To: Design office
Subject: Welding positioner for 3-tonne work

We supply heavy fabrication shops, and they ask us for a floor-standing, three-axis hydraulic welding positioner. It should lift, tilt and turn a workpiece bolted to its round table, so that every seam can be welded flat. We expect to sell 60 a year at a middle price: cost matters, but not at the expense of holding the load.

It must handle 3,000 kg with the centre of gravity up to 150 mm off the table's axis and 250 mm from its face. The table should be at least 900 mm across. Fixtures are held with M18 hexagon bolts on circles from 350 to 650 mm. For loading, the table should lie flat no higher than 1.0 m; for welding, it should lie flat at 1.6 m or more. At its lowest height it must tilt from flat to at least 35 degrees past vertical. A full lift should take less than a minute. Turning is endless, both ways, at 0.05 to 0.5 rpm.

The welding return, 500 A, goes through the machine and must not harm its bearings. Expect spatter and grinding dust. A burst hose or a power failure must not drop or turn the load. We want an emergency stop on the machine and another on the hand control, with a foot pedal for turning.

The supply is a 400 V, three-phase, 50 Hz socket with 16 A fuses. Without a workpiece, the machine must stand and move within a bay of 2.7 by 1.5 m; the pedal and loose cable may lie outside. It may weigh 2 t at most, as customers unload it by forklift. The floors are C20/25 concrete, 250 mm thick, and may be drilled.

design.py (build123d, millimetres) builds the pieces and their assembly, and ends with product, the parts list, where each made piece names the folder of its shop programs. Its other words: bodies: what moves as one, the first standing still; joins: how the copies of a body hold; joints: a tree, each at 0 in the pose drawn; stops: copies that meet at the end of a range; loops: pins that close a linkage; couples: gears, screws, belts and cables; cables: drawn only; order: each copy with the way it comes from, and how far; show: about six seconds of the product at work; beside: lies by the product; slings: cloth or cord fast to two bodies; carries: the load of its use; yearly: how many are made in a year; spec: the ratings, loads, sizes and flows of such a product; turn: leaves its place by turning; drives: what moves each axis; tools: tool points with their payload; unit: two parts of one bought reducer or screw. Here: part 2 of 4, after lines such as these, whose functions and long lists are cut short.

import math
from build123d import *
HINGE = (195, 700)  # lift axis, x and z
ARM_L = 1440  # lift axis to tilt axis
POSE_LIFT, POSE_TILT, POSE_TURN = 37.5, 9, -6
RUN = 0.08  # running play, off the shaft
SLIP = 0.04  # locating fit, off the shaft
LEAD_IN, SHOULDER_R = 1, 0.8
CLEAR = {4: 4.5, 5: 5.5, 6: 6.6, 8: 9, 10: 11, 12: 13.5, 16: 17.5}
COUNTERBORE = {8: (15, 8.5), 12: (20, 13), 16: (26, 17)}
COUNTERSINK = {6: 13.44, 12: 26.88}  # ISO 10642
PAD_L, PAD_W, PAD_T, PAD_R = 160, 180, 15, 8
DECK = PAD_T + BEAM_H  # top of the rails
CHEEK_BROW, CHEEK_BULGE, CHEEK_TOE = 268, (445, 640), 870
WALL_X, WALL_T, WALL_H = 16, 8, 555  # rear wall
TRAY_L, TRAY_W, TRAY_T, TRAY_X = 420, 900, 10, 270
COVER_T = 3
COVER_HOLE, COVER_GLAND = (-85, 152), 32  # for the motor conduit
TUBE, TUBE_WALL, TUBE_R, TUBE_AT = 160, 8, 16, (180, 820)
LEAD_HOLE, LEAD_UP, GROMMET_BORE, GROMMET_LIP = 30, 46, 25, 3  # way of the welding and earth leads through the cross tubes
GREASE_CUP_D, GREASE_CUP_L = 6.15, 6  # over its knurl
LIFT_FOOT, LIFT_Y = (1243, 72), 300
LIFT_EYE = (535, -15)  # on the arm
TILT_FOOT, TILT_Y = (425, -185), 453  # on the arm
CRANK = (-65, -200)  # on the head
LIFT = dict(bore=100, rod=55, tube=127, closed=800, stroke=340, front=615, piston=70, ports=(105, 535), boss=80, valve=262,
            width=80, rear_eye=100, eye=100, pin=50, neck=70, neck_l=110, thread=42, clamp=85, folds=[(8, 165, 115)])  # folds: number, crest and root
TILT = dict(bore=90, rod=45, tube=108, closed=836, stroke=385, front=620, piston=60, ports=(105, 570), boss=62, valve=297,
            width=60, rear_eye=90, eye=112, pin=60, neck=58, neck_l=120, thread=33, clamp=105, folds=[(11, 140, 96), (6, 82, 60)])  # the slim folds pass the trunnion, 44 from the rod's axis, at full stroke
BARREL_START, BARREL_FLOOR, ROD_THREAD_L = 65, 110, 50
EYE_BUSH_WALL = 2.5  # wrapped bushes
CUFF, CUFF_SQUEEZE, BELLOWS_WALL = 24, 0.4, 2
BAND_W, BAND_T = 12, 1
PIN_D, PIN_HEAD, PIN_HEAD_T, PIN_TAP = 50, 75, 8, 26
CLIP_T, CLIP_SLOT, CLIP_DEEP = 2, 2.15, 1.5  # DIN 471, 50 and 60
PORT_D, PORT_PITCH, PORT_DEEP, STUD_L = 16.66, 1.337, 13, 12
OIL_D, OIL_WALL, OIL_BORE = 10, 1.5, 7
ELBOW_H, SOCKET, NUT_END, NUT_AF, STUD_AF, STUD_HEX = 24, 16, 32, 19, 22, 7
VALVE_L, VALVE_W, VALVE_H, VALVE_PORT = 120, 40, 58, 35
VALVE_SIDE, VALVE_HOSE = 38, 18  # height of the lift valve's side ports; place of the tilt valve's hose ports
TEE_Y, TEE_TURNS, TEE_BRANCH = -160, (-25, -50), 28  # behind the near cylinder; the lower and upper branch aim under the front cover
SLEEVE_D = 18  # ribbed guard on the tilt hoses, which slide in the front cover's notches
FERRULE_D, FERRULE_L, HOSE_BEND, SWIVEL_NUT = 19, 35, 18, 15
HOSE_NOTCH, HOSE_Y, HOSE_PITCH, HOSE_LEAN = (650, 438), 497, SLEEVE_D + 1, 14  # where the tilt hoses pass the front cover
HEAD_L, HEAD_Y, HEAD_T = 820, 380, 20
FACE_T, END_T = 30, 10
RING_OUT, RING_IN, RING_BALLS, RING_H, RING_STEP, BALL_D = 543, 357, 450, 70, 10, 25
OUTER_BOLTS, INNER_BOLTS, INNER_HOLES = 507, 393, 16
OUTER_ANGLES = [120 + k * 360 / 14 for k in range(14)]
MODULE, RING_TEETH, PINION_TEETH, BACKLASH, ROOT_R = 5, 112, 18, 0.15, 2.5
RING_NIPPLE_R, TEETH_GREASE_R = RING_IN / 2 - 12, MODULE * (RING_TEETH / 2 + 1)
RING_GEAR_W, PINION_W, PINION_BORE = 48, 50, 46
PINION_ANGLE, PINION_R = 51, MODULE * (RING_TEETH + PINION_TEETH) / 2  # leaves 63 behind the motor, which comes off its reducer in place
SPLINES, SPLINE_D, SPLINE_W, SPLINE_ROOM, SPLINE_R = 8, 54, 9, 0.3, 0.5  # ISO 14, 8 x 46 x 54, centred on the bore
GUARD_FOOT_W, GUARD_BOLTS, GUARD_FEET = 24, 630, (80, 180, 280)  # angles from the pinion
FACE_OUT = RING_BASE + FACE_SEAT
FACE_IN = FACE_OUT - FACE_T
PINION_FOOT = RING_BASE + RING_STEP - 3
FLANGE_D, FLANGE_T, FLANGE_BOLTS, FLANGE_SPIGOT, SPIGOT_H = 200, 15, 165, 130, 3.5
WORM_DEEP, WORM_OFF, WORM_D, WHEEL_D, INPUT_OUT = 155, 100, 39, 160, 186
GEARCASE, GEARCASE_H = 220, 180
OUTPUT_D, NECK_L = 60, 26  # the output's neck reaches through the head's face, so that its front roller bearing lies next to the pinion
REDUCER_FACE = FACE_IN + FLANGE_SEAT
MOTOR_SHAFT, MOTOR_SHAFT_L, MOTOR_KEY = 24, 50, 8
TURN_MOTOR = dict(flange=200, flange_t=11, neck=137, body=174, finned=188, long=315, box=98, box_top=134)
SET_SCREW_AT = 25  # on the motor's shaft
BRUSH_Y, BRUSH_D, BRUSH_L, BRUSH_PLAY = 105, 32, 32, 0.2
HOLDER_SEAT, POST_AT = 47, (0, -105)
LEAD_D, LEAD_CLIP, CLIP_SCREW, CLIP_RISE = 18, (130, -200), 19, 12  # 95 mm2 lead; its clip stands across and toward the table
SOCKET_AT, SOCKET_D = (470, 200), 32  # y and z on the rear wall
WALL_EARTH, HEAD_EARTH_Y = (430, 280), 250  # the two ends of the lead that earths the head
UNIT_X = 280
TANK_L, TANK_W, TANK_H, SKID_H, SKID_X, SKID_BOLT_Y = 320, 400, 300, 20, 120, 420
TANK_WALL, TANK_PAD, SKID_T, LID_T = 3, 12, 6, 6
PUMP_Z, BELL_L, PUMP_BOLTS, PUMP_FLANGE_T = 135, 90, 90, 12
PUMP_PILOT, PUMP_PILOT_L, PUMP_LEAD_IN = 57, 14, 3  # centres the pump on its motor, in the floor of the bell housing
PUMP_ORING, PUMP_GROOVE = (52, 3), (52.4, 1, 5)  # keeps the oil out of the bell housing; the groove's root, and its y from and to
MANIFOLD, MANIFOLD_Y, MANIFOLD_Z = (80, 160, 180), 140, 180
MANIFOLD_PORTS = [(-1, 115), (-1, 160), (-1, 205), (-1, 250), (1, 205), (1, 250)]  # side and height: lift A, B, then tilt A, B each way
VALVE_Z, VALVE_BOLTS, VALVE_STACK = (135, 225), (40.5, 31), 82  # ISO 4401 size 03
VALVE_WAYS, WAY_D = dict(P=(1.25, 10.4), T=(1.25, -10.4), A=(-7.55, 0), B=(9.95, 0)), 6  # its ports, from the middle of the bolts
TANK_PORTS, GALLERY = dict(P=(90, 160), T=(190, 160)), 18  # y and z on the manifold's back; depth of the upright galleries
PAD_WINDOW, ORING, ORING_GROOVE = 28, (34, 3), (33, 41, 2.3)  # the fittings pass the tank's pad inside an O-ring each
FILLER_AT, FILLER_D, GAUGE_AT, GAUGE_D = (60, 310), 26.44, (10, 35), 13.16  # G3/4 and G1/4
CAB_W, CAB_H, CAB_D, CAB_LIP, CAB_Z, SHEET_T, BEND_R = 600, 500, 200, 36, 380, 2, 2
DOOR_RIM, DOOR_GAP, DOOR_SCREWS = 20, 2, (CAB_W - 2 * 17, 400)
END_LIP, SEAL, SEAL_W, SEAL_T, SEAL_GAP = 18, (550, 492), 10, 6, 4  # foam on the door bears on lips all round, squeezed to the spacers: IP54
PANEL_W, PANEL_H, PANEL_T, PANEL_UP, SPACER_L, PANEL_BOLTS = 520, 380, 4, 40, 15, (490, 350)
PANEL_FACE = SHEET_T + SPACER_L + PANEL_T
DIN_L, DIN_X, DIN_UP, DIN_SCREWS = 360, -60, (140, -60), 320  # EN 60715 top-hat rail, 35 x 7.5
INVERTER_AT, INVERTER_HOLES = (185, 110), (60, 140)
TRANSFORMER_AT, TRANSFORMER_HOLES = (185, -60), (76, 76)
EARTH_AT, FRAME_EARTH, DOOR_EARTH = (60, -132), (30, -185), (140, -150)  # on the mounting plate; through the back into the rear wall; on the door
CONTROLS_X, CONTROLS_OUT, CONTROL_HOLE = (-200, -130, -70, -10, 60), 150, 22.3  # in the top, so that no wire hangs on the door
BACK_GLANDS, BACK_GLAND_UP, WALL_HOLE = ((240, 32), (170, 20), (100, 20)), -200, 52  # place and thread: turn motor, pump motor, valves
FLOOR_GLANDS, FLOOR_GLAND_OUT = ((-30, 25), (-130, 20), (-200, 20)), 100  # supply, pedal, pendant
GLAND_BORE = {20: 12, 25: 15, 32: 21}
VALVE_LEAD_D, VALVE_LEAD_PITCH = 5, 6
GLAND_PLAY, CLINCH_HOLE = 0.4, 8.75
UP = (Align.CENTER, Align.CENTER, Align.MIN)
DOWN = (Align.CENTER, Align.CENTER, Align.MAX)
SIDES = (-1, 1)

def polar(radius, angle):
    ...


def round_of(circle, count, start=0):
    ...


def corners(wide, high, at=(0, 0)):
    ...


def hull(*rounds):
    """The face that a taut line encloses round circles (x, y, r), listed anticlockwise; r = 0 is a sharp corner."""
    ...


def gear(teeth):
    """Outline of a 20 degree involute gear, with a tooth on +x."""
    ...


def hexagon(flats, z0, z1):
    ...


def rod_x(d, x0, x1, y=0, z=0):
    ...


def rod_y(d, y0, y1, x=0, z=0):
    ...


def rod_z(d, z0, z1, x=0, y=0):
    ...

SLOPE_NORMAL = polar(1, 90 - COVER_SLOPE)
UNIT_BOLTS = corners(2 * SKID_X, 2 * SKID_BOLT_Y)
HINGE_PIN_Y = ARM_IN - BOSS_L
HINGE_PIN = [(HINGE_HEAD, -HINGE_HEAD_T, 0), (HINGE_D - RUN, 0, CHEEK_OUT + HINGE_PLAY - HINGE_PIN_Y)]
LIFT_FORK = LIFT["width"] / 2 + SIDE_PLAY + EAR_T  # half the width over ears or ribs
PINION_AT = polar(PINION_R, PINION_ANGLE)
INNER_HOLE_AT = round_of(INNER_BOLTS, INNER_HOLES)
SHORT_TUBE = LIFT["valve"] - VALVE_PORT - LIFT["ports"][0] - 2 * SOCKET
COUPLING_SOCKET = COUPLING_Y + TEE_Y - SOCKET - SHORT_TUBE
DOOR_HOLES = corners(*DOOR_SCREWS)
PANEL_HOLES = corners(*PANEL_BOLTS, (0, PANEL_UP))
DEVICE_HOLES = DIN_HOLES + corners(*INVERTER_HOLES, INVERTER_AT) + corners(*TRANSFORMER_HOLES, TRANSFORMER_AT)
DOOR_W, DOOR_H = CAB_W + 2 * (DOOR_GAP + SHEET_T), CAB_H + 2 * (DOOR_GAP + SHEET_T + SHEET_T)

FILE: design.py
def cabinet_end(holes):
    """A plate that closes the shell, with holes (right, out, d)."""
    with BuildPart(mode=Mode.PRIVATE) as end:
        with BuildSketch():
            with Locations((0, CAB_D / 2)):
                RectangleRounded(CAB_W, CAB_D, BEND_R + SHEET_T)
        extrude(amount=SHEET_T)
        add([rod_z(d, 0, SHEET_T, right, out) for right, out, d in holes], mode=Mode.SUBTRACT)
    return end.part


def make_cabinet_top():
    with BuildPart() as top:
        add(cabinet_end([(right, CONTROLS_OUT, CONTROL_HOLE) for right in CONTROLS_X]))
    return top.part


def make_gland_plate():
    with BuildPart() as plate:
        add(cabinet_end([(right, FLOOR_GLAND_OUT, thread + GLAND_PLAY) for right, thread in FLOOR_GLANDS]))
    return plate.part


def make_cabinet_lip():
    with BuildPart() as lip:
        Box(CAB_W - 2 * CAB_LIP, END_LIP, SHEET_T, align=UP)
    return lip.part


def make_door_seal():
    with BuildPart() as seal:
        with BuildSketch():
            Rectangle(*SEAL)
            Rectangle(*(side - 2 * SEAL_W for side in SEAL), mode=Mode.SUBTRACT)
        extrude(amount=SEAL_T)
    return seal.part


def make_cabinet_door():
    outer = BEND_R + SHEET_T
    with BuildPart() as door:
        for plane, span, length in ((Plane.XZ, DOOR_W, DOOR_H), (Plane.YZ, DOOR_H, DOOR_W)):  # the face with two rims, both ways
            with BuildSketch(plane):
                with Locations((0, DOOR_RIM)):
                    RectangleRounded(span, 2 * DOOR_RIM, outer)
                    RectangleRounded(span - 2 * SHEET_T, 2 * (DOOR_RIM - SHEET_T), BEND_R, mode=Mode.SUBTRACT)
                    Rectangle(span, DOOR_RIM, align=(Align.CENTER, Align.MIN), mode=Mode.SUBTRACT)
            extrude(amount=length / 2 - outer, both=True)
        with Locations(*DOOR_HOLES, (DOOR_EARTH[0], -DOOR_EARTH[1])):
            Hole(CLEAR[6] / 2)
    return door.part


def make_mounting_plate():
    with BuildPart() as plate:
        with BuildSketch():
            with Locations((0, PANEL_UP)):
                RectangleRounded(PANEL_W, PANEL_H, PAD_R)
            with Locations(*PANEL_HOLES):
                Circle(CLEAR[8] / 2, mode=Mode.SUBTRACT)
            with Locations(*DEVICE_HOLES):
                Circle(4 / 2, mode=Mode.SUBTRACT)  # M4
            with Locations(EARTH_AT):
                Circle(CLEAR[6] / 2, mode=Mode.SUBTRACT)
        extrude(amount=PANEL_T)
    return plate.part


# ---------------------------------------------------------------- bought: cylinders and oil fittings


def make_barrel(c):
    ceiling = BARREL_FLOOR + c["piston"] + c["stroke"]
    with BuildPart() as barrel:
        add(rod_x(c["tube"], BARREL_START, c["front"]))
        chamfer(barrel.edges().filter_by(GeomType.CIRCLE), 2)
        with BuildSketch(Plane.XY):  # the bead that welds the base on
            with Locations((c["ports"][0] - 8, c["tube"] / 2 - 3)):
                Circle(4.5)
        revolve(axis=Axis.X)
        seam = c["front"] - 70  # the joint of the gland
        add(rod_x(c["tube"] + 2, seam, seam + 1.5) - rod_x(c["tube"] - 1.5, seam, seam + 1.5), mode=Mode.SUBTRACT)
        add(rod_x(c["neck"], 0, BARREL_START))
        add(rod_y(c["rear_eye"], -c["width"] / 2, c["width"] / 2))
        add(rod_y(PIN_D + 2 * EYE_BUSH_WALL, -c["width"], c["width"]), mode=Mode.SUBTRACT)
        add([rod_z(28, 0, c["boss"], x) for x in c["ports"]])
        add(rod_x(c["bore"], BARREL_FLOOR, ceiling), mode=Mode.SUBTRACT)
        add(rod_x(c["rod"] + 0.1, ceiling, c["front"]), mode=Mode.SUBTRACT)
        add([rod_x(c["bore"] - 14, c["ports"][0] - 6, BARREL_FLOOR), rod_x(c["bore"] - 14, ceiling, c["ports"][1] + 6)], mode=Mode.SUBTRACT)  # oil rooms behind the piston's stops
        add([rod_z(OIL_BORE, 0, c["boss"], x) for x in c["ports"]], mode=Mode.SUBTRACT)
        add([rod_z(PORT_D, c["boss"] - PORT_DEEP, c["boss"], x) for x in c["ports"]], mode=Mode.SUBTRACT)
    return barrel.part


def make_rod(c):
    """x = 0 is the middle of the rod's eye."""
    tail = BARREL_FLOOR - c["closed"]
    with BuildPart() as rod:
        add(rod_x(c["bore"] - 0.1, tail, tail + c["piston"]))
        add(rod_x(c["rod"], tail, -c["neck_l"]))
        add(rod_x(c["thread"], -c["neck_l"], ROD_THREAD_L - c["neck_l"]))
    return rod.part


def make_rod_eye(c, ball):
    with BuildPart() as eye:
        if ball:
            Sphere(c["eye"] / 2, rotation=(90, 0, 0))
            Box(2 * c["eye"], c["width"], 2 * c["eye"], mode=Mode.INTERSECT)
        else:
            add(rod_y(c["eye"], -c["width"] / 2, c["width"] / 2))
        add(rod_x(c["neck"], -c["neck_l"], 0))
        add(rod_y(c["pin"] + 2 * EYE_BUSH_WALL, -c["width"], c["width"]), mode=Mode.SUBTRACT)
        add(rod_x(c["thread"], -c["neck_l"], ROD_THREAD_L + 4 - c["neck_l"]), mode=Mode.SUBTRACT)
    return eye.part


def make_ring(bore, outside, length):
    """A wrapped bush, washer or spacer on z = 0."""
    with BuildPart() as ring:
        Cylinder(outside / 2, length, align=UP)
        Hole(bore / 2)
    return ring.part


def make_bellows(c, length):
    """The folds, along z from the barrel's mouth to the cuff on the rod's eye, for a cylinder of this length."""
    long = length - c["clamp"] - CUFF / 2 - c["front"]
    creases = [d for count, crest, root in c["folds"] for d in (crest, root) * count]
    step = (long - 2 * BELLOWS_WALL) / len(creases)
    folds = [(d / 2 - BELLOWS_WALL, BELLOWS_WALL + k * step) for k, d in enumerate(creases[:-1], 1)]
    inside = [(c["tube"] / 2 + 1, 0), (c["tube"] / 2 + 1, BELLOWS_WALL), *folds, (c["neck"] / 2 + 1, long - BELLOWS_WALL), (c["neck"] / 2 + 1, long)]
    outside = [(r + BELLOWS_WALL, z) for r, z in inside[:-2] + inside[-1:]]
    with BuildPart() as bellows:
        with BuildSketch(Plane.XZ):
            Polygon(*outside, *reversed(inside), align=None)
        revolve(axis=Axis.Z)
    return bellows.part


def make_cuff(seat):
    return make_ring(seat - CUFF_SQUEEZE, seat + 2 * BELLOWS_WALL, CUFF)


def make_band_clamp(seat):
    r = seat / 2 + BELLOWS_WALL
    with BuildPart() as clamp:
        Cylinder(r + BAND_T, BAND_W)
        with Locations((r + 4, 0, 0)):
            Box(9, 20, BAND_W)  # the worm's housing
        with Locations(Plane((r + 4.5, 10, 0), z_dir=(0, 1, 0))):
            add(hexagon(7, 0, 8))
        Hole(r)
    return clamp.part


def stud():
    """The G3/8 stud and hexagon that most oil fittings have."""
    return rod_z(PORT_D, -STUD_L, 0) + hexagon(STUD_AF, 0, STUD_HEX)


ALONG_X = Plane.YZ.location


def make_tube_elbow():
    with BuildPart() as elbow:
        add(stud())
        add(rod_z(14, 0, ELBOW_H))
        with Locations((0, 0, ELBOW_H)):
            Box(16, 16, 16)
            add(rod_x(14, 0, SOCKET))
            add(ALONG_X * hexagon(NUT_AF, SOCKET, NUT_END))
            add([rod_x(OIL_D, SOCKET, NUT_END), rod_x(OIL_BORE, -OIL_BORE / 2 - 0.5, SOCKET)], mode=Mode.SUBTRACT)
        add(rod_z(OIL_BORE - 1, -STUD_L, ELBOW_H), mode=Mode.SUBTRACT)
    return elbow.part


def make_tube_coupling():
    with BuildPart() as coupling:
        add(stud())
        add(rod_z(14, 0, COUPLING_SOCKET))
        add(hexagon(NUT_AF, COUPLING_SOCKET, COUPLING_SOCKET + NUT_END - SOCKET))
        add(rod_z(OIL_D, COUPLING_SOCKET, NUT_END), mode=Mode.SUBTRACT)
        Hole(OIL_BORE / 2)
    return coupling.part


def make_tube_tee():
    with BuildPart() as tee:
        add(rod_x(16, -SOCKET, SOCKET))
        add(rod_z(23, -10, TEE_BRANCH))
        add([ALONG_X * hexagon(NUT_AF, *ends) for ends in ((SOCKET, NUT_END), (-NUT_END, -SOCKET))])
        add([rod_x(OIL_D, SOCKET, NUT_END), rod_x(OIL_D, -NUT_END, -SOCKET), rod_x(OIL_BORE, -SOCKET, SOCKET)], mode=Mode.SUBTRACT)
        add([rod_z(OIL_BORE - 1, 0, TEE_BRANCH), rod_z(PORT_D, TEE_BRANCH - PORT_DEEP, TEE_BRANCH)], mode=Mode.SUBTRACT)
    return tee.part


def make_port_plug():
    with BuildPart() as plug:
        add([rod_z(PORT_D, -STUD_L, 0), rod_z(STUD_AF, 0, 4)])
        add(hexagon(8, -3, 4), mode=Mode.SUBTRACT)
    return plug.part


HOSE_END_L = STUD_HEX + FERRULE_L
SWIVEL_END_L = HOSE_END_L + SWIVEL_NUT


def swivel_nut():
    return hexagon(NUT_AF, STUD_HEX + 2, STUD_HEX + SWIVEL_NUT)


def make_hose_end(swivel):
    with BuildPart() as end:
        add(stud())
        if swivel:
            add([rod_z(12, 0, SWIVEL_END_L), swivel_nut(), rod_z(FERRULE_D, SWIVEL_END_L - FERRULE_L + 2, SWIVEL_END_L)])
        else:
            add(rod_z(FERRULE_D, 0, HOSE_END_L))
        Hole(OIL_BORE / 2)
    return end.part


def make_hose_elbow(drop):
    with BuildPart() as elbow:
        with BuildLine(Plane.XZ) as way:
            FilletPolyline((0, -STUD_L), (0, drop), (HOSE_BEND + FERRULE_L, drop), radius=HOSE_BEND)
        with BuildSketch(Plane.XY.offset(-STUD_L)):
            Circle(6)
        sweep(path=way.line)
        add(stud())
        add(swivel_nut())
        add(rod_x(FERRULE_D, HOSE_BEND, HOSE_BEND + FERRULE_L, z=drop))
        with BuildSketch(Plane.XY.offset(-STUD_L)):
            Circle(OIL_BORE / 2)
        sweep(path=way.line, mode=Mode.SUBTRACT)
    return elbow.part


def make_hose_tie():
    """Round two hoses that lie side by side along x."""
    with BuildPart() as tie:
        with BuildSketch():
            SlotCenterToCenter(HOSE_PITCH, SLEEVE_D + 2.6)
            with Locations((0, SLEEVE_D / 2 + 2)):
                Rectangle(6, 4)  # its lock
            SlotCenterToCenter(HOSE_PITCH, SLEEVE_D - 0.4, mode=Mode.SUBTRACT)
        extrude(amount=1.8, both=True)
    return tie.part


def make_holding_valve(double):
    """z = 0 is the face toward the barrel. The double one takes hoses on its far face, the single one tubes on its sides."""
    with BuildPart() as valve:
        Box(VALVE_L, VALVE_W, VALVE_H, align=UP)
        chamfer(valve.edges(), 0.8)
        for way, long in ((1, 30), (-1, 16)) if double else ((-1, 22),):  # cartridges with their setting screws
            with Locations(Plane((way * VALVE_L / 2, 0, VALVE_SIDE if double else VALVE_H / 3), z_dir=(way, 0, 0))):
                add([hexagon(24, 0, long), hexagon(13, long, long + 7), rod_z(8, 0, long + 16)])
        add([rod_y(7, -VALVE_W, VALVE_W, way * (VALVE_L / 2 - 9), 9) for way in SIDES], mode=Mode.SUBTRACT)  # fixing holes
        for way in SIDES:
            x = way * VALVE_PORT
            add(rod_z(PORT_D, 0, PORT_DEEP, x), mode=Mode.SUBTRACT)
            add(rod_z(OIL_BORE - 1, 0, VALVE_SIDE, x), mode=Mode.SUBTRACT)
            if double:
                add(rod_x(OIL_BORE, *sorted((x + way * 4, way * (VALVE_HOSE - 4))), z=VALVE_SIDE), mode=Mode.SUBTRACT)
                add([rod_z(OIL_BORE - 1, VALVE_SIDE, VALVE_H, way * VALVE_HOSE), rod_z(PORT_D, VALVE_H - PORT_DEEP, VALVE_H, way * VALVE_HOSE)], mode=Mode.SUBTRACT)
            else:
                add(rod_y(OIL_BORE, -VALVE_W, VALVE_W, x, VALVE_SIDE), mode=Mode.SUBTRACT)
                add([rod_y(PORT_D, *sorted((side * VALVE_W / 2, side * (VALVE_W / 2 - PORT_DEEP))), x, VALVE_SIDE) for side in SIDES], mode=Mode.SUBTRACT)
    return valve.part


# ---------------------------------------------------------------- bought: slewing ring, reducer, motors, welding return


def ball_row(play=0):
    return Solid.make_torus(RING_BALLS / 2, BALL_D / 2 + play, Plane.XY.offset(RING_H / 2))


def make_inner_ring():
    with BuildPart() as ring:
        Cylinder(RING_BALLS / 2 - 1, RING_H - RING_STEP, align=UP)
        Hole(RING_IN / 2)
        add(ball_row())
        with Locations(*[(*at, RING_H - RING_STEP) for at in INNER_HOLE_AT]):
            CounterBoreHole(CLEAR[16] / 2, COUNTERBORE[16][0] / 2, COUNTERBORE[16][1])
        with PolarLocations(RING_NIPPLE_R, 2, 90):  # angled grease nipples, reached through one of the table's slots
            add(rod_x(10, -5, 14, z=RING_H / 2) + rod_z(6.5, RING_H / 2, RING_H / 2 + 16))
    return ring.part


def make_outer_ring():
    with BuildPart() as ring:
        add(rod_z(RING_OUT, RING_STEP, RING_H))
        with BuildSketch(Plane.XY.offset(RING_STEP)):
            add(gear(RING_TEETH))
        extrude(amount=RING_GEAR_W)
        add([rod_z(RING_BALLS + 2, 0, RING_H), ball_row(0.05)], mode=Mode.SUBTRACT)
        add([rod_z(16, RING_H - 36, RING_H, *polar(OUTER_BOLTS / 2, angle)) for angle in OUTER_ANGLES], mode=Mode.SUBTRACT)  # M16
    return ring.part


WORM_AXIS = dict(y=-WORM_OFF, z=-WORM_DEEP)
MOTOR_HOLES = round_of(FLANGE_BOLTS, 4, 45)
INPUT_HOLES = [(y - WORM_OFF, z - WORM_DEEP) for y, z in MOTOR_HOLES]
OUTPUT_HOLES = round_of(FLANGE_BOLTS, 8)
SHAFT_SHOULDER = PINION_FOOT - REDUCER_FACE
SHAFT_END = SHAFT_SHOULDER + PINION_W - 1


def make_reducer_housing():
    """z = 0 is the output flange's face; the motor lies toward -x."""
    front, back, low = GEARCASE_H / 2 - WORM_DEEP, -GEARCASE_H / 2 - WORM_DEEP, WORM_OFF + 55
    with BuildPart() as housing:
        with BuildSketch(Plane.XY.offset(back)):
            with Locations((0, (GEARCASE / 2 - low) / 2)):
                RectangleRounded(GEARCASE, GEARCASE / 2 + low, 30)
        extrude(amount=GEARCASE_H)
        fillet(housing.edges().group_by(Axis.Z)[0] + housing.edges().group_by(Axis.Z)[-1], 8)
        add([rod_z(FLANGE_D, -FLANGE_T, 0), rod_z(FLANGE_SPIGOT - SLIP, front, NECK_L), rod_z(160, back - 8, back)])
        chamfer(housing.edges().group_by(Axis.Z)[-1], LEAD_IN)
        with PolarLocations(68, 6):
            add(hexagon(13, back - 13, back - 8))  # screws of the bearing cover
        with Locations((0, -WORM_OFF - 10, back)):
            with GridLocations(0, 16, 1, 3):
                Box(GEARCASE - 70, 5, 14)  # cooling ribs
        with Locations(Plane((0, GEARCASE / 2, -WORM_DEEP), z_dir=(0, 1, 0))):
            add(hexagon(19, 0, 10))  # closed filler plug: it lies under the oil when the table faces up
        add([rod_x(136, -INPUT_OUT, -GEARCASE / 2 + 20, **WORM_AXIS), rod_x(FLANGE_D, -INPUT_OUT, FLANGE_T - INPUT_OUT, **WORM_AXIS), rod_x(80, 0, GEARCASE / 2 + 8, **WORM_AXIS)])
        with BuildSketch(Plane.XY.offset(-WORM_DEEP)):  # oil room
            with Locations((0, (GEARCASE / 2 - low) / 2)):
                RectangleRounded(GEARCASE - 30, GEARCASE / 2 + low - 30, 20)
        extrude(amount=GEARCASE_H / 2 - 30, both=True, mode=Mode.SUBTRACT)
        add([rod_z(OUTPUT_D + 0.1, back + 6, NECK_L), rod_x(WORM_D + 0.1, -INPUT_OUT, GEARCASE / 2, **WORM_AXIS), rod_x(90.1, -INPUT_OUT, -GEARCASE / 2 - 4, **WORM_AXIS)], mode=Mode.SUBTRACT)
        add(rod_x(FLANGE_SPIGOT + SLIP, -INPUT_OUT, SPIGOT_H + 1 - INPUT_OUT, **WORM_AXIS), mode=Mode.SUBTRACT)
        add(rod_z(12, -WORM_DEEP - 70, -WORM_DEEP, SET_SCREW_AT - INPUT_OUT, -WORM_OFF), mode=Mode.SUBTRACT)  # way to the set screw
        add([rod_z(12, -FLANGE_T, 0, *at) for at in OUTPUT_HOLES], mode=Mode.SUBTRACT)  # M12
        add([rod_x(10, -INPUT_OUT, FLANGE_T - INPUT_OUT, *at) for at in INPUT_HOLES], mode=Mode.SUBTRACT)  # M10
    return housing.part


def make_reducer_output():
    with BuildPart() as output:
        add([rod_z(OUTPUT_D, 7 - GEARCASE_H / 2 - WORM_DEEP, SHAFT_SHOULDER), rod_z(PINION_BORE - SLIP / 2, 0, SHAFT_END), rod_z(WHEEL_D, -WORM_DEEP - 20, 20 - WORM_DEEP)])
        chamfer(output.edges().group_by(Axis.Z)[-1], LEAD_IN)
        with BuildSketch(Plane.XY.offset(SHAFT_SHOULDER)):
            with PolarLocations(0, SPLINES // 2, angular_range=180):
                Rectangle(SPLINE_D + 1, SPLINE_W - RUN)
            Circle(SPLINE_D / 2, mode=Mode.INTERSECT)
        extrude(amount=SHAFT_END - SHAFT_SHOULDER - LEAD_IN)
        add(rod_z(12, SHAFT_END - 28, SHAFT_END), mode=Mode.SUBTRACT)  # M12
    return output.part


def make_reducer_input():
    """Along z from the motor's flange face: the planetary stage with its hollow shaft, then the worm."""
    with BuildPart() as worm:
        add([rod_z(90, SPIGOT_H + 2, INPUT_OUT - GEARCASE / 2 - 5), rod_z(WORM_D, SPIGOT_H + 2, INPUT_OUT + GEARCASE / 2 - 1)])
        add(motor_socket(), mode=Mode.SUBTRACT)
    return worm.part


def terminal_box_z(m):
    return -0.19 * m["body"] - m["flange_t"] - 0.62 * m["box"]


def make_motor_housing(m):
    """z = 0 is the flange's face, the motor runs toward -z, its terminal box faces +y."""
    front = -0.19 * m["body"] - m["flange_t"]
    with BuildPart() as housing:
        with BuildSketch(Plane.XY.offset(front)):
            Circle(0.44 * m["body"])
            with PolarLocations(0.45 * m["body"], 24):
                Rectangle(0.09 * m["body"], 3.5)  # fins
        extrude(amount=-m["finned"] - front)
        add([rod_z(0.96 * m["body"], front - 20, front), rod_z(m["neck"], front, 0), rod_z(m["flange"], -m["flange_t"], 0), rod_z(m["body"] - 3, -m["finned"], 8 - m["finned"])])
        with Locations((0, m["box_top"], terminal_box_z(m))):
            Box(m["box"], m["box_top"] - 0.4 * m["body"], m["box"], align=(Align.CENTER, Align.MAX, Align.CENTER))
            Box(m["box"] + 4, 8, m["box"] + 4, align=(Align.CENTER, Align.MAX, Align.CENTER))  # its lid
            add(rod_x(30, 0, m["box"] / 2 + 20, y=-26))  # cable entry
        add(rod_z(FLANGE_SPIGOT, 0, SPIGOT_H))
        add([rod_z(12, -m["flange_t"], 0, *at) for at in MOTOR_HOLES], mode=Mode.SUBTRACT)
        add([rod_z(MOTOR_SHAFT + 0.2, -m["long"], SPIGOT_H), rod_z(81, 20 - m["finned"], front - 10)], mode=Mode.SUBTRACT)
    return housing.part


def make_motor_cowl(m):
    with BuildPart() as cowl:
        add(rod_z(m["body"], -m["long"], -m["finned"]))
        fillet(cowl.edges().group_by(Axis.Z)[0], 9)
        add(rod_z(m["body"] - 8, 4 - m["long"], 0), mode=Mode.SUBTRACT)
        with BuildSketch(Plane.XY.offset(-m["long"])):  # air grille
            for share in (0.36, 0.28, 0.2):
                Circle(m["body"] * share + 4)
                Circle(m["body"] * share - 4, mode=Mode.SUBTRACT)
            with PolarLocations(0, 2, angular_range=180):
                Rectangle(m["body"], 7, mode=Mode.SUBTRACT)
        extrude(amount=4, mode=Mode.SUBTRACT)
    return cowl.part


def make_motor_brake():
    with BuildPart() as brake:
        add(rod_z(127, -TURN_MOTOR["finned"] - 55, -TURN_MOTOR["finned"]))
        Hole(MOTOR_SHAFT / 2 + 0.1)
    return brake.part


def make_motor_rotor(m):
    with BuildPart() as rotor:
        add([rod_z(MOTOR_SHAFT, 18 - m["long"], MOTOR_SHAFT_L), rod_z(80, 25 - m["finned"], -60), rod_z(36, 18 - m["long"], 48 - m["long"])])
        chamfer(rotor.edges().group_by(Axis.Z)[-1], LEAD_IN)
        with Locations((0, 0, 8)):
            Box(MOTOR_KEY, MOTOR_SHAFT / 2 + 3, 38, align=(Align.CENTER, Align.MIN, Align.MIN))
        with Locations((0, 0, 33 - m["long"])):
            with PolarLocations(40, 7):
                Box(52, 3, 28)  # fan
    return rotor.part


def make_brush():
    with BuildPart() as brush:
        Cylinder((BRUSH_D - BRUSH_PLAY) / 2, BRUSH_L, align=UP)
        chamfer(brush.edges().filter_by(GeomType.CIRCLE), LEAD_IN)
    return brush.part


def make_terminal_post():
    with BuildPart() as post:
        add([rod_z(10, -15, 0), hexagon(36, 0, 30), rod_z(44, 30, 36), hexagon(19, 36, 46), rod_z(12, 36, 54)])
    return post.part

def make_lead_clip():
    """A rubber-lined P-clip on z = 0, the lead along y, the screw toward +x."""
    with BuildPart() as clip:
        add(rod_y(2 * CLIP_RISE, -7.5, 7.5, z=CLIP_RISE))
        Box(CLIP_SCREW + 8, 15, 2, align=(Align.MIN, Align.CENTER, Align.MIN))
        add([rod_y(LEAD_D + 0.4, -8, 8, z=CLIP_RISE), rod_z(CLEAR[6], 0, 2, CLIP_SCREW)], mode=Mode.SUBTRACT)
    return clip.part


def make_welding_socket():
    with BuildPart() as socket:
        add([rod_z(46, 0, 18), rod_z(SOCKET_D, -WALL_T - 16, 0), rod_z(20, -WALL_T - 40, 0)])
        add(rod_z(13, -14, 18), mode=Mode.SUBTRACT)
    return socket.part


# ---------------------------------------------------------------- bought: power unit, on its skids at z = 0, the motor toward -y

TANK_TOP = SKID_H + TANK_H
FILLER_TOP = TANK_TOP + 18
MANIFOLD_X = TANK_L / 2 + MANIFOLD[0] / 2
MANIFOLD_TOP = MANIFOLD_Z + MANIFOLD[2] / 2
GAUGE_PORT = (MANIFOLD_X + GAUGE_AT[0], MANIFOLD_Y + GAUGE_AT[1])
MANIFOLD_BACK = TANK_L / 2
MANIFOLD_FACE = MANIFOLD_BACK + MANIFOLD[0]
PUMP_OUTLET = MANIFOLD_BACK - 2 * COUPLING_SOCKET - SHORT_TUBE
MANIFOLD_TAPS = [at for z in VALVE_Z for at in corners(*VALVE_BOLTS, (MANIFOLD_Y, z))]
MANIFOLD_HOLES = corners(136, 90, (MANIFOLD_Y, MANIFOLD_Z + 2))
PUMP_HOLES = [(way * PUMP_BOLTS / 2, PUMP_Z) for way in SIDES]
LID_HOLES = [(way * (TANK_L / 2 - 12), y) for way in SIDES for y in (14, TANK_W / 2, TANK_W - 14)]


def make_oil_tank():
    with BuildPart() as tank:
        with BuildSketch(Plane.XY.offset(SKID_H)):
            with Locations((0, TANK_W / 2)):
                RectangleRounded(TANK_L, TANK_W, 12)
        extrude(amount=TANK_H)
        with Locations((0, TANK_W / 2, SKID_H + TANK_WALL)):
            Box(TANK_L - 2 * TANK_WALL - 4, TANK_W - 2 * TANK_WALL - 4, TANK_H - TANK_WALL - 10, align=UP, mode=Mode.SUBTRACT)
            Box(TANK_L - 48, TANK_W - 48, TANK_H, align=UP, mode=Mode.SUBTRACT)  # inside the rim
        with GridLocations(2 * SKID_X, 0, 2, 1):
            Box(40, 2 * SKID_BOLT_Y + 40, SKID_T, align=UP)
            with Locations((0, TANK_W / 2)):
                Box(40, TANK_W - 30, SKID_H, align=UP)
        with Locations((TANK_L / 2, TANK_W - 50, SKID_H + 200)):
            Box(20, 30, 110)  # level glass
        with Locations((TANK_L / 2, MANIFOLD_Y, MANIFOLD_Z)):
            Box(TANK_PAD, *MANIFOLD[1:], align=(Align.MAX, Align.CENTER, Align.CENTER))
        add([rod_y(140, -BELL_L, TANK_PAD, z=PUMP_Z), rod_y(FLANGE_D, -BELL_L, FLANGE_T - BELL_L, z=PUMP_Z)])  # bell housing
        add([rod_y(110, -BELL_L, -4, z=PUMP_Z), rod_y(PUMP_PILOT, -BELL_L, TANK_PAD, z=PUMP_Z), rod_y(FLANGE_SPIGOT + SLIP, -BELL_L, SPIGOT_H + 1 - BELL_L, z=PUMP_Z)], mode=Mode.SUBTRACT)
        with Locations(Plane((0, TANK_PAD, PUMP_Z), z_dir=(0, 1, 0))):
            Cone(PUMP_PILOT / 2, PUMP_PILOT / 2 + LEAD_IN, PUMP_LEAD_IN, align=DOWN, mode=Mode.SUBTRACT)  # lead-in of the pump's O-ring
        add(rod_x(16, -TANK_L / 2, 0, SET_SCREW_AT - BELL_L, PUMP_Z), mode=Mode.SUBTRACT)  # way to the coupling's set screw
        add([rod_y(10, -BELL_L, FLANGE_T - BELL_L, x, PUMP_Z + z) for x, z in MOTOR_HOLES], mode=Mode.SUBTRACT)  # M10
        add([rod_y(8, -4, TANK_PAD, *at) for at in PUMP_HOLES] + [rod_x(8, TANK_L / 2 - TANK_PAD, TANK_L / 2, *at) for at in MANIFOLD_HOLES] + [rod_z(8, TANK_TOP - 10, TANK_TOP, *at) for at in LID_HOLES], mode=Mode.SUBTRACT)  # M8
        add([rod_z(CLEAR[10], 0, SKID_T, *at) for at in UNIT_BOLTS], mode=Mode.SUBTRACT)
        inner, outer, deep = ORING_GROOVE
        for at in TANK_PORTS.values():
            groove = rod_x(outer, MANIFOLD_BACK - deep, MANIFOLD_BACK, *at) - rod_x(inner, MANIFOLD_BACK - deep, MANIFOLD_BACK, *at)
            add([rod_x(PAD_WINDOW, MANIFOLD_BACK - TANK_PAD, MANIFOLD_BACK, *at), groove], mode=Mode.SUBTRACT)
    return tank.part


def make_tank_lid():
    with BuildPart() as lid:
        with BuildSketch(Plane.XY.offset(TANK_TOP)):
            with Locations((0, TANK_W / 2)):
                RectangleRounded(TANK_L + 8, TANK_W + 8, 16)
        extrude(amount=LID_T)
        add(rod_z(40, TANK_TOP, FILLER_TOP, *FILLER_AT))
        add([rod_z(FILLER_D, TANK_TOP, FILLER_TOP, *FILLER_AT)] + [rod_z(CLEAR[8], TANK_TOP, FILLER_TOP, *at) for at in LID_HOLES], mode=Mode.SUBTRACT)
    return lid.part


def make_gear_pump():
    with BuildPart() as pump:
        with Locations((0, TANK_PAD + 50, PUMP_Z)):
            Box(66, 100, 100)
        fillet(pump.edges().filter_by(Axis.Y), 22)
        with BuildSketch(Plane.XZ.offset(-TANK_PAD)):
            with Locations((0, PUMP_Z)):
                SlotCenterToCenter(PUMP_BOLTS, 30)  # flange
        extrude(amount=-PUMP_FLANGE_T)
        add(rod_y(PUMP_PILOT - SLIP, TANK_PAD - PUMP_PILOT_L, TANK_PAD, z=PUMP_Z))
        chamfer(pump.edges().group_by(Axis.Y)[0], LEAD_IN)
        add(rod_y(PUMP_PILOT, *PUMP_GROOVE[1:], z=PUMP_Z) - rod_y(*PUMP_GROOVE, z=PUMP_Z), mode=Mode.SUBTRACT)
        add([rod_z(22, SKID_H + 40, PUMP_Z, y=75), rod_y(50, 55, 190, z=SKID_H + 35)])  # suction pipe and strainer
        add(rod_x(28, 0, PUMP_OUTLET, *TANK_PORTS["P"]))  # outlet, G3/8
        add([rod_x(PORT_D, PUMP_OUTLET - PORT_DEEP, PUMP_OUTLET, *TANK_PORTS["P"]), rod_x(OIL_BORE, 0, PUMP_OUTLET, *TANK_PORTS["P"])], mode=Mode.SUBTRACT)
        add([rod_y(18.1, TANK_PAD - PUMP_PILOT_L, TANK_PAD + 80, z=PUMP_Z)] + [rod_y(CLEAR[8], 0, TANK_PAD + PUMP_FLANGE_T, *at) for at in PUMP_HOLES], mode=Mode.SUBTRACT)
    return pump.part


def motor_socket():
    """The keyed bore that takes an IEC 90 shaft, with the hole of its set screw."""
    with BuildPart(mode=Mode.PRIVATE) as socket:
        add([rod_z(MOTOR_SHAFT, 0, MOTOR_SHAFT_L + 2), rod_x(8, 0, 45, z=SET_SCREW_AT)])
        Box(MOTOR_KEY, MOTOR_SHAFT / 2 + 3.3, MOTOR_SHAFT_L + 2, align=(Align.CENTER, Align.MIN, Align.MIN))
    return socket.part


def make_pump_shaft():
    """Along z from the motor's flange face: the coupling, then the pump's driving shaft."""
    with BuildPart() as drive:
        add([rod_z(54, 8, BELL_L - 16), rod_z(18, 8, BELL_L + TANK_PAD + 79)])
        add(motor_socket(), mode=Mode.SUBTRACT)
    return drive.part


def make_manifold():
    gallery = MANIFOLD_BACK + GALLERY
    with BuildPart() as manifold:
        with Locations((MANIFOLD_X, MANIFOLD_Y, MANIFOLD_Z)):
            Box(*MANIFOLD)
        with Locations(*[(MANIFOLD_X, MANIFOLD_Y - aside, MANIFOLD_TOP) for aside in (50, 12)]):
            add([hexagon(27, 0, 24), rod_z(12, 0, 44)])
        add([rod_x(5, MANIFOLD_FACE - 12, MANIFOLD_FACE, *at) for at in MANIFOLD_TAPS], mode=Mode.SUBTRACT)  # M5
        add([rod_z(GAUGE_D, MANIFOLD_TOP - PORT_DEEP, MANIFOLD_TOP, *GAUGE_PORT)] + [rod_x(CLEAR[8], MANIFOLD_BACK, MANIFOLD_FACE, *at) for at in MANIFOLD_HOLES], mode=Mode.SUBTRACT)
        for way, (y, z) in TANK_PORTS.items():  # pressure and return: from the back, by a gallery, to both valves
            aside, up = VALVE_WAYS[way]
            add([rod_x(PORT_D, MANIFOLD_BACK, MANIFOLD_BACK + PORT_DEEP, y, z), rod_x(OIL_BORE, MANIFOLD_BACK, gallery, y, z), rod_z(8, VALVE_Z[0] + up - 5, VALVE_Z[1] + up + 5, gallery, y)], mode=Mode.SUBTRACT)
            for level in VALVE_Z:
                add(rod_y(OIL_BORE, *sorted((y, MANIFOLD_Y + aside + math.copysign(4, MANIFOLD_Y - y))), gallery, level + up), mode=Mode.SUBTRACT)
                add(rod_x(WAY_D, gallery, MANIFOLD_FACE, MANIFOLD_Y + aside, level + up), mode=Mode.SUBTRACT)
        for (side, z), way, level in zip(MANIFOLD_PORTS, "ABABAB", [VALVE_Z[0]] * 2 + [VALVE_Z[1]] * 4):  # from the valves to the hoses
            face, y = MANIFOLD_Y + side * MANIFOLD[1] / 2, MANIFOLD_Y + VALVE_WAYS[way][0]
            add([rod_y(PORT_D, *sorted((face, face - side * PORT_DEEP)), MANIFOLD_X, z), rod_y(8, *sorted((face, y - side * 5)), MANIFOLD_X, z)], mode=Mode.SUBTRACT)
            add([rod_z(OIL_BORE, *sorted((z, level + math.copysign(4, level - z))), MANIFOLD_X, y), rod_x(WAY_D, MANIFOLD_X, MANIFOLD_FACE, y, level)], mode=Mode.SUBTRACT)
    return manifold.part


def make_return_filter():
    """Screws into the manifold's back, and lies under the oil."""
    with BuildPart() as strainer:
        add([stud(), rod_z(18, 0, 16), rod_z(46, 16, 86)])
        fillet(strainer.edges().group_by(Axis.Z)[-1], 4)
        add([rod_z(10, -STUD_L, 20), rod_z(38, 20, 80)], mode=Mode.SUBTRACT)
        with Locations((0, 0, 50)):
            with PolarLocations(21, 6):
                Box(8, 10, 48, mode=Mode.SUBTRACT)
    return strainer.part


def make_o_ring(bore, cord):
    with BuildPart() as ring:
        Torus((bore + cord) / 2, cord / 2)
    return ring.part


def make_solenoid_valve():
    """A size 6 valve on its throttle plate, along x from the manifold's face."""
    with BuildPart() as valve:
        Box(40, 90, 46, align=(Align.MIN, Align.CENTER, Align.CENTER))
        with Locations((40, 0, 0)):
            Box(50, 68, 46, align=(Align.MIN, Align.CENTER, Align.CENTER))
        add([rod_y(44, -100, 100, 65), rod_y(24, -112, 112, 65), rod_y(14, -65, 65, 20)])
        with Locations((100, 0, 0)):
            with GridLocations(0, 130, 1, 2):
                Box(34, 28, 28)  # plugs, EN 175301-803
        for at in corners(*VALVE_BOLTS):
            add([rod_x(CLEAR[5], 0, 90, *at), rod_x(10, VALVE_STACK, 90, *at)], mode=Mode.SUBTRACT)
        add([rod_x(WAY_D, 0, 8, *at) for at in VALVE_WAYS.values()], mode=Mode.SUBTRACT)
    return valve.part


def make_pressure_gauge():
    with BuildPart() as gauge:
        add([rod_z(GAUGE_D, -STUD_L, 0), hexagon(17, 0, 12), rod_z(10, 0, 30), rod_x(63, -14, 14, z=54)])
        add(rod_x(56, 12, 14, z=54), mode=Mode.SUBTRACT)
    return gauge.part


def make_filler_cap():
    with BuildPart() as cap:
        add([rod_z(FILLER_D, -14, 0), rod_z(40, 0, 6), rod_z(70, 6, 30)])
        fillet(cap.edges().group_by(Axis.Z)[-1], 6)
    return cap.part


# ---------------------------------------------------------------- bought: switchgear, pendant and pedal

DIN_W, DIN_H, DIN_BARB = 35, 7.5, 0.5


def make_din_rail():
    half = [(13.5, 0), (13.5, DIN_H - 1), (DIN_W / 2, DIN_H - 1), (DIN_W / 2, DIN_H), (12.5, DIN_H), (12.5, 1)]
    with BuildPart() as rail:
        with BuildSketch(Plane.YZ):
            Polygon(*half, *[(-y, z) for y, z in reversed(half)], align=None)
        extrude(amount=DIN_L / 2, both=True)
        with GridLocations(DIN_SCREWS, 0, 2, 1):
            Hole(CLEAR[4] / 2)
    return rail.part


def make_rail_device(wide, high, deep, poles, lever=False):
    """A device that clips on the top-hat rail; z = 0 is the rail's face."""
    shoulder = 0.65 * deep
    with BuildPart() as device:
        with Locations((0, 0, -3.5)):
            Box(wide, high, shoulder + 3.5, align=UP)
            Box(wide, 0.5 * high, deep + 3.5, align=UP)
        Box(wide, DIN_W + 0.1, 1.05, align=DOWN, mode=Mode.SUBTRACT)
        Box(wide, DIN_W - 2 * DIN_BARB, 4, align=DOWN, mode=Mode.SUBTRACT)
        with Locations((0, 0, shoulder)):
            with GridLocations(wide / poles, 0.76 * high, poles, 2):
                Cylinder(min(3, 0.3 * wide / poles), 8, mode=Mode.SUBTRACT)  # terminal screws
        if lever:
            with Locations((0, 4, deep)):
                Box(wide - 6, 8, 10, align=UP)
    return device.part


def make_inverter():
    with BuildPart() as inverter:
        Box(80, 152, 3, align=UP)
        Box(80, 124, 135, align=UP)
        with Locations((0, 25, 135)):
            Box(56, 50, 6, align=UP)  # keypad
        with Locations((0, 0, 8)):
            with GridLocations(9, 0, 7, 1):
                Box(5, 124, 36, align=UP, mode=Mode.SUBTRACT)  # heat sink
        with GridLocations(*INVERTER_HOLES, 2, 2):
            Hole(CLEAR[4] / 2)
    return inverter.part


def make_transformer():
    with BuildPart() as transformer:
        Box(96, 90, 3, align=UP)
        Box(96, 44, 84, align=UP)  # core
        with Locations((0, 0, 16)):
            Box(60, 80, 52, align=UP)  # windings
        with Locations((0, 0, 84)):
            Box(70, 22, 14, align=UP)  # terminals
        with GridLocations(*TRANSFORMER_HOLES, 2, 2):
            Hole(CLEAR[4] / 2)
    return transformer.part


def make_control(kind):
    """The head of a 22 mm control; z = 0 is the panel's face."""
    with BuildPart() as control:
        add(rod_z(22, -12, 0))
        if kind == "isolator":
            Box(64, 64, 8, align=UP)
            add(rod_z(44, 8, 16))
            Box(12, 52, 34, align=UP)
        elif kind == "stop":
            add([rod_z(30, 0, 11), rod_z(18, 0, 22), rod_z(40, 20, 39)])
            fillet(control.edges().group_by(Axis.Z)[-1], 9)
        else:
            add([rod_z(29, 0, 5), rod_z(24, 0, 13)])
            fillet(control.edges().group_by(Axis.Z)[-1], 3)
    return control.part


def make_contact_block(wide):
    """What screws onto a control from behind the panel; z = 0 is the panel's back."""
    with BuildPart() as block:
        add(rod_z(30, -12, 0))
        with Locations((0, 0, -12)):
            Box(wide, 40, 33, align=DOWN)
        add(rod_z(22, -11, 0), mode=Mode.SUBTRACT)
    return block.part


def make_earth_lug():
    """A ring terminal on z = 0, its barrel toward -x."""
    with BuildPart() as lug:
        with BuildSketch():
            add(hull((0, 0, 6), (-12, 2, 0), (-12, -2, 0)))
        extrude(amount=1)
        add(rod_x(6, -22, -10, z=3))
        Hole(3.2)
    return lug.part


def make_gland(thread, holes=None):
    """With holes, its insert seals one valve lead in each."""
    with BuildPart() as gland:
        add([rod_z(thread + 2, 0, thread + 7)])
        fillet(gland.edges().group_by(Axis.Z)[-1], 3)
        add([rod_z(thread, -10, 0), hexagon(thread + 5, 0, 6), hexagon(thread + 5, 9, 17)])
        with Locations(*holes or [(0, 0)]):
            Hole((VALVE_LEAD_D if holes else GLAND_BORE[thread]) / 2)
    return gland.part


PENDANT, PENDANT_STOP = (90, 260, 65), (0, 95, 65)


def make_pendant():
    """Its back, with a magnet, is z = 0."""
    with BuildPart() as pendant:
        Box(*PENDANT, align=UP)
        fillet(pendant.edges().filter_by(Axis.Z), 12)
        with Locations((0, 48, PENDANT[2])):
            Box(56, 24, 4, mode=Mode.SUBTRACT)  # speed display
        with Locations((0, 14, PENDANT[2])):
            Cylinder(11, 16, align=UP)  # speed knob
        with Locations((0, -64, PENDANT[2])):
            with GridLocations(40, 36, 2, 3):
                Cylinder(12, 6, align=UP)  # forward, reverse; up, down; tilt back, tilt forward
        add(rod_y(24, -PENDANT[1] / 2 - 30, 0, z=PENDANT[2] / 2))  # cord grip
        with Locations(PENDANT_STOP):
            Hole(11, 14)
    return pendant.part


def make_pedal():
    with BuildPart() as pedal:
        Box(134, 182, 8, align=UP)
        with BuildSketch(Plane.XZ):
            Polygon((-62, 8), (62, 8), (62, 44), (-62, 24), align=None)
        extrude(amount=85, both=True)
        with Locations((-20, 0, 8)):
            Box(124, 14, 50, align=UP, mode=Mode.SUBTRACT)  # between the two treads
    return pedal.part


def make_mains_plug():
    with BuildPart() as plug:
        add([rod_x(62, -110, -30, z=33), rod_x(66, -116, -104, z=33), rod_x(56, -152, -110, z=33), rod_x(40, -30, 0, z=33)])
        add(rod_x(50, -152, -118, z=33), mode=Mode.SUBTRACT)
        add([rod_x(5, -148, -116, y, 33 + z) for y, z in round_of(26, 5, 90)])
    return plug.part


# ---------------------------------------------------------------- standard fasteners

HEAD_OF = {5: (8.5, 4), 6: (10, 5), 8: (13, 6), 10: (16, 8), 12: (18, 10), 16: (24, 14)}  # socket head or spanner size, and key
HEX_HEAD_H = {6: 4, 8: 5.3, 10: 6.4, 12: 7.5, 16: 10}


def shank(d, length):
    with BuildPart(mode=Mode.PRIVATE) as thread:
        Cylinder(d / 2, length, align=DOWN)
        chamfer(thread.edges().group_by(Axis.Z)[0], 0.5)
    return thread.part


def make_cap_screw(d, length):
    with BuildPart() as screw:
        Cylinder(HEAD_OF[d][0] / 2, d, align=UP)
        chamfer(screw.edges().group_by(Axis.Z)[-1], d / 12)
        add(shank(d, length))
        add(hexagon(HEAD_OF[d][1], 0.45 * d, d), mode=Mode.SUBTRACT)
    return screw.part


def make_hex_bolt(d, length):
    with BuildPart() as bolt:
        Cylinder(0.58 * HEAD_OF[d][0], HEX_HEAD_H[d], align=UP)
        chamfer(bolt.edges().group_by(Axis.Z)[-1], d / 10)
        add(hexagon(HEAD_OF[d][0], 0, HEX_HEAD_H[d]), mode=Mode.INTERSECT)
        add(shank(d, length))
    return bolt.part


def make_round_head_screw(d, length, head, high):
    with BuildPart() as screw:
        Cylinder(head / 2, high, align=UP)
        fillet(screw.edges().group_by(Axis.Z)[-1], 0.75 * high)
        add(shank(d, length))
        add(hexagon(0.66 * d, 0.3 * high, high), mode=Mode.SUBTRACT)
    return screw.part


def make_countersunk_screw(d, length):
    with BuildPart() as screw:
        Cone(d / 2, COUNTERSINK[d] / 2, (COUNTERSINK[d] - d) / 2, align=DOWN)
        add(shank(d, length))
        add(hexagon(0.66 * d, -0.4 * d, 0), mode=Mode.SUBTRACT)
    return screw.part


def make_set_screw(d, length):
    with BuildPart() as screw:
        add(shank(d, length))
        add(hexagon(d / 2, -0.6 * d, 0), mode=Mode.SUBTRACT)
    return screw.part


def make_nut(thread, flats, high):
    with BuildPart() as nut:
        add(hexagon(flats, 0, high))
        Hole(thread / 2)
    return nut.part


def make_clinch_nut():
    with BuildPart() as nut:
        add([rod_z(11, 0, 4), rod_z(8.7, -0.9, 0)])
        Hole(3)
    return nut.part


def make_circlip(d):
    lug, back = {50: (6.9, 5.1), 60: (7.4, 5.8)}[d]
    inner, gap, wide, hole = d / 2 - CLIP_DEEP, 6.3, 5, 2.5
    with BuildPart() as clip:
        with BuildSketch() as flat:
            with Locations((0, 0.2 * back)):
                Circle(inner + 0.8 * back)
            with Locations(*[(way * (gap + wide) / 2, -0.6 * inner) for way in SIDES]):
                Rectangle(wide, inner + lug, align=(Align.CENTER, Align.MAX))
            Circle(inner + lug, mode=Mode.INTERSECT)
            Circle(inner, mode=Mode.SUBTRACT)
            Rectangle(gap, inner + 2 * lug, align=(Align.CENTER, Align.MAX), mode=Mode.SUBTRACT)
            fillet(flat.vertices(), 0.15 * back)
            with Locations(*[(way * (gap + wide) / 2, -math.sqrt((inner + lug - hole) ** 2 - (gap + wide) ** 2 / 4)) for way in SIDES]):
                Circle(hole / 2, mode=Mode.SUBTRACT)  # for the pliers
        extrude(amount=CLIP_T)
    return clip.part


def make_grease_nipple():
    with BuildPart() as nipple:
        add([shank(10, 5.5), hexagon(11, 0, 3)])
        with BuildSketch(Plane.XZ):
            Polygon((0, 3), (3, 3), (2.45, 4.4), (2.45, 5.8), (3.25, 6.8), (3.25, 7.9), (1.6, 10.5), (0, 10.5), align=None)
        revolve(axis=Axis.Z)
        add(rod_z(2.5, -5.5, 3), mode=Mode.SUBTRACT)
    return nipple.part


def make_grease_cup():
    with BuildPart() as cup:
        Cylinder(GREASE_CUP_D / 2, GREASE_CUP_L, align=DOWN)
        Cone(1.25, 2.25, 1, align=DOWN, mode=Mode.SUBTRACT)  # seat of the gun's nozzle
    return cup.part


def make_grommet():
    """z = 0 is the wall's outer face."""
    with BuildPart() as grommet:
        add(rod_z(LEAD_HOLE + 2 * GROMMET_LIP, -TUBE_WALL - GROMMET_LIP, GROMMET_LIP))
        fillet(grommet.edges().filter_by(GeomType.CIRCLE), 1.5)
        add(rod_z(2 * LEAD_HOLE, -TUBE_WALL, 0) - rod_z(LEAD_HOLE, -TUBE_WALL, 0), mode=Mode.SUBTRACT)
        Hole(GROMMET_BORE / 2)
    return grommet.part


# ---------------------------------------------------------------- where things stand


def frame(at, angle):
    """A frame in the machine's middle plane: origin at (x, z), its x axis so many degrees above level."""
    return Pos(at[0], 0, at[1]) * Rot(0, -angle, 0)


def point(place, x=0, y=0, z=0):
    return [round(v, 4) for v in (place * Pos(x, y, z)).position]


def way_of(place, x=0, y=0, z=0):
    return [round(b - a, 4) for a, b in zip(place.position, (place * Pos(x, y, z)).position)]


def side_view(place, at):
    return point(place, at[0], 0, at[1])[::2]


def upright(y, thick):
    """Stands a plate in a side plane, centred on y."""
    return Pos(0, y + thick / 2, 0) * Rot(90, 0, 0)


def across(at, y, way):
    """Lays a round piece across the machine at (x, z), its z = 0 at y and its +z toward way."""
    return Plane((at[0], y, at[1]), x_dir=(1, 0, 0), z_dir=(0, way, 0)).location


def bearing(a, b):
    return math.degrees(math.atan2(b[1] - a[1], b[0] - a[0]))


def opening(a, b, opposite):
    """The angle between two sides of a triangle."""
    return math.degrees(math.acos((a * a + b * b - opposite * opposite) / (2 * a * b)))


FLIP = Rot(180, 0, 0)
ARM = frame(HINGE, POSE_LIFT)
TIP = side_view(ARM, (ARM_L, 0))
HEAD = frame(TIP, POSE_TILT)
FACE = HEAD * Plane.YZ.location  # z along the table's axis, x across, y up
TABLE = FACE * Rot(0, 0, POSE_TURN)
LIFT_TOP, TILT_REAR, TILT_TOP = side_view(ARM, LIFT_EYE), side_view(ARM, TILT_FOOT), side_view(HEAD, CRANK)
LIFT_L, TILT_L = math.dist(LIFT_FOOT, LIFT_TOP), math.dist(TILT_REAR, TILT_TOP)
LIFT_FRAME = frame(LIFT_FOOT, bearing(LIFT_FOOT, LIFT_TOP))
TILT_FRAME = frame(TILT_REAR, bearing(TILT_REAR, TILT_TOP))
LIFTS = [Pos(0, way * LIFT_Y, 0) * LIFT_FRAME for way in SIDES]
TILTS = [Pos(0, way * TILT_Y, 0) * TILT_FRAME * Rot(180, 0, 0) for way in SIDES]
CYLINDERS = [(LIFT, LIFT_L, place) for place in LIFTS] + [(TILT, TILT_L, place) for place in TILTS]
VALVES = [place * Pos(c["valve"], 0, c["boss"] + 2 * ELBOW_H) for c, _, place in CYLINDERS]
SLOPE = Plane((CHEEK_TOE, 0, DECK), x_dir=(0, 1, 0), z_dir=(SLOPE_NORMAL[0], 0, SLOPE_NORMAL[1])).location
GUARD = FACE * Pos(0, 0, FACE_OUT) * Rot(0, 0, PINION_ANGLE)
GUARD_FOOT_PLACES = [GUARD * Rot(0, 0, angle) * Pos(GUARD_BOLTS / 2, 0, 0) for angle in GUARD_FEET]
REDUCER = FACE * Pos(*PINION_AT, REDUCER_FACE)
MOTOR = REDUCER * Plane((-INPUT_OUT, -WORM_OFF, -WORM_DEEP), x_dir=(0, 0, -1), z_dir=(1, 0, 0)).location
MESH = PINION_ANGLE + 180 + 180 / PINION_TEETH + (PINION_ANGLE - POSE_TURN) * RING_TEETH / PINION_TEETH
OUTPUT = REDUCER * Rot(0, 0, MESH)
POST = FACE * Pos(*POST_AT, FACE_IN) * Rot(180, 0, 0)
CLIP_PLACE = FACE * Plane((LEAD_CLIP[0], HEAD_L / 2 - END_T, LEAD_CLIP[1]), x_dir=(0, 0, 1), z_dir=(0, -1, 0)).location
UNIT = Pos(UNIT_X, 0, DECK + TRAY_T)
PUMP = UNIT * Plane((0, -BELL_L, PUMP_Z), x_dir=(-1, 0, 0), z_dir=(0, 1, 0)).location
CABINET = Plane((WALL_X, 0, CAB_Z), x_dir=(0, -1, 0), z_dir=(-1, 0, 0)).location
PANEL = CABINET * Pos(0, 0, PANEL_FACE)
DOOR = CABINET * Pos(0, 0, CAB_D + SEAL_GAP + SHEET_T)
CONTROL_PLACES = [CABINET * Pos(right, CAB_H / 2 + SHEET_T, CONTROLS_OUT) * Rot(-90, 0, 0) for right in CONTROLS_X]
EARTHS = [PANEL * Pos(EARTH_AT), CABINET * Pos(*FRAME_EARTH, SHEET_T), Plane((WALL_X + WALL_T, *WALL_EARTH), x_dir=(0, 0, -1), z_dir=(1, 0, 0)).location,
          CLIP_PLACE * Pos(CLIP_SCREW, LEAD_CLIP[0] - HEAD_EARTH_Y, 0), DOOR * Pos(*DOOR_EARTH, -SHEET_T) * FLIP]  # mounting plate, shell and frame, both ends of the head's lead, door
HINGE_PINS = [ARM * across((0, 0), way * HINGE_PIN_Y, way) for way in SIDES]
HINGE_ENDS = [place * Pos(0, 0, HINGE_PIN[-1][2]) for place in HINGE_PINS]
GROMMETS = [ARM * Plane((along + way * TUBE / 2, LIFT_Y, LEAD_UP), z_dir=(way, 0, 0)).location for along in TUBE_AT for way in SIDES]
WELD_SOCKET = Plane((WALL_X, *SOCKET_AT), z_dir=(-1, 0, 0)).location
PENDANT_PLACE = Plane((WALL_X - CAB_D / 2, CAB_W / 2, CAB_Z + 80), x_dir=(-1, 0, 0), z_dir=(0, 1, 0)).location
PEDAL_PLACE, PLUG_PLACE = Pos(-560, 260, 0), Pos(-520, 30, 0)
BACK_GLAND_PLACES = [CABINET * Pos(right, BACK_GLAND_UP, 0) * FLIP for right, _ in BACK_GLANDS]
FLOOR_GLAND_PLACES = [CABINET * Pos(right, -CAB_H / 2 - SHEET_T, FLOOR_GLAND_OUT) * Rot(90, 0, 0) for right, _ in FLOOR_GLANDS]
GLANDS = [(thread, place, SHEET_T) for (_, thread), place in zip(BACK_GLANDS + FLOOR_GLANDS, BACK_GLAND_PLACES + FLOOR_GLAND_PLACES)] + [(COVER_GLAND, SLOPE * Pos(*COVER_HOLE, COVER_T), COVER_T)]
LIFT_PINS = [across(at, way * (LIFT_Y - LIFT_FORK), way) for at in (LIFT_FOOT, LIFT_TOP) for way in SIDES]
TEES = [LIFT_FRAME * Pos(LIFT["valve"] + way * VALVE_PORT, TEE_Y, LIFT["boss"] + 2 * ELBOW_H + VALVE_SIDE) * Rot(0, turn, 0) * Rot(0, 0, 90) for way, turn in zip(SIDES, TEE_TURNS)]
MANIFOLD_ENDS = [UNIT * across((MANIFOLD_X, z), MANIFOLD_Y + side * MANIFOLD[1] / 2, side) for side, z in MANIFOLD_PORTS]
OUTLET = UNIT * Pos(PUMP_OUTLET, *TANK_PORTS["P"]) * ALONG_X
INLET, RETURN = (UNIT * Pos(MANIFOLD_BACK, *TANK_PORTS[way]) * ALONG_X * FLIP for way in "PT")
HOSE_ELBOWS = [[valve * Pos(way * VALVE_HOSE, 0, VALVE_H) * Rot(0, 0, 180) for valve in VALVES[2:]] for way in SIDES]
NOTCHES = [Pos(HOSE_NOTCH[0], way * HOSE_Y, HOSE_NOTCH[1]) * Rot(0, HOSE_LEAN, 0) * Rot(0, 0, -90) for way in SIDES]
SOLENOIDS = [UNIT * Pos(MANIFOLD_FACE, MANIFOLD_Y, z) for z in VALVE_Z]

# Devices on the two rails: width, height, depth, poles, lever; then the rail, and the places along it
RAIL_DEVICES = {"Drive breaker": ((54, 80, 68, 3, True), 0, (-212,)), "Control breaker": ((54, 80, 68, 3, True), 0, (-157,)), "Secondary breaker": ((18, 80, 68, 1, True), 0, (-120,)),
                "Motor protector": ((45, 90, 76, 3, True), 0, (-87,)), "Contactor": ((45, 76, 86, 3), 0, (-40, 7)),
                "Phase relay": ((22, 78, 80, 3), 0, (42,)), "Rectifier": ((40, 90, 90, 2), 0, (80,)), "Safety relay": ((22, 99, 114, 4), 1, (-228,)),
                "Relay": ((15, 76, 66, 2), 1, range(-208, -127, 16)), "Terminal row": ((234, 48, 40, 45), 1, (0,))}


def device_places(name):
    _, rail, along = RAIL_DEVICES[name]
    return [PANEL * Pos(right, DIN_UP[rail], DIN_H) for right in along]


def devices(name):
    device = make_rail_device(*RAIL_DEVICES[name][0])
    return [place * device for place in device_places(name)]


def placed(piece, places):
    return [place * piece for place in places]


def fork(y, half, thick):
    """The four plates of the two forks that stand y from the middle."""
    return [upright(way * y + side * (half - thick / 2), thick) for way in SIDES for side in SIDES]


if __name__ == "__main__":
    M6_BUTTON = make_round_head_screw(6, 12, 10.5, 3.3)
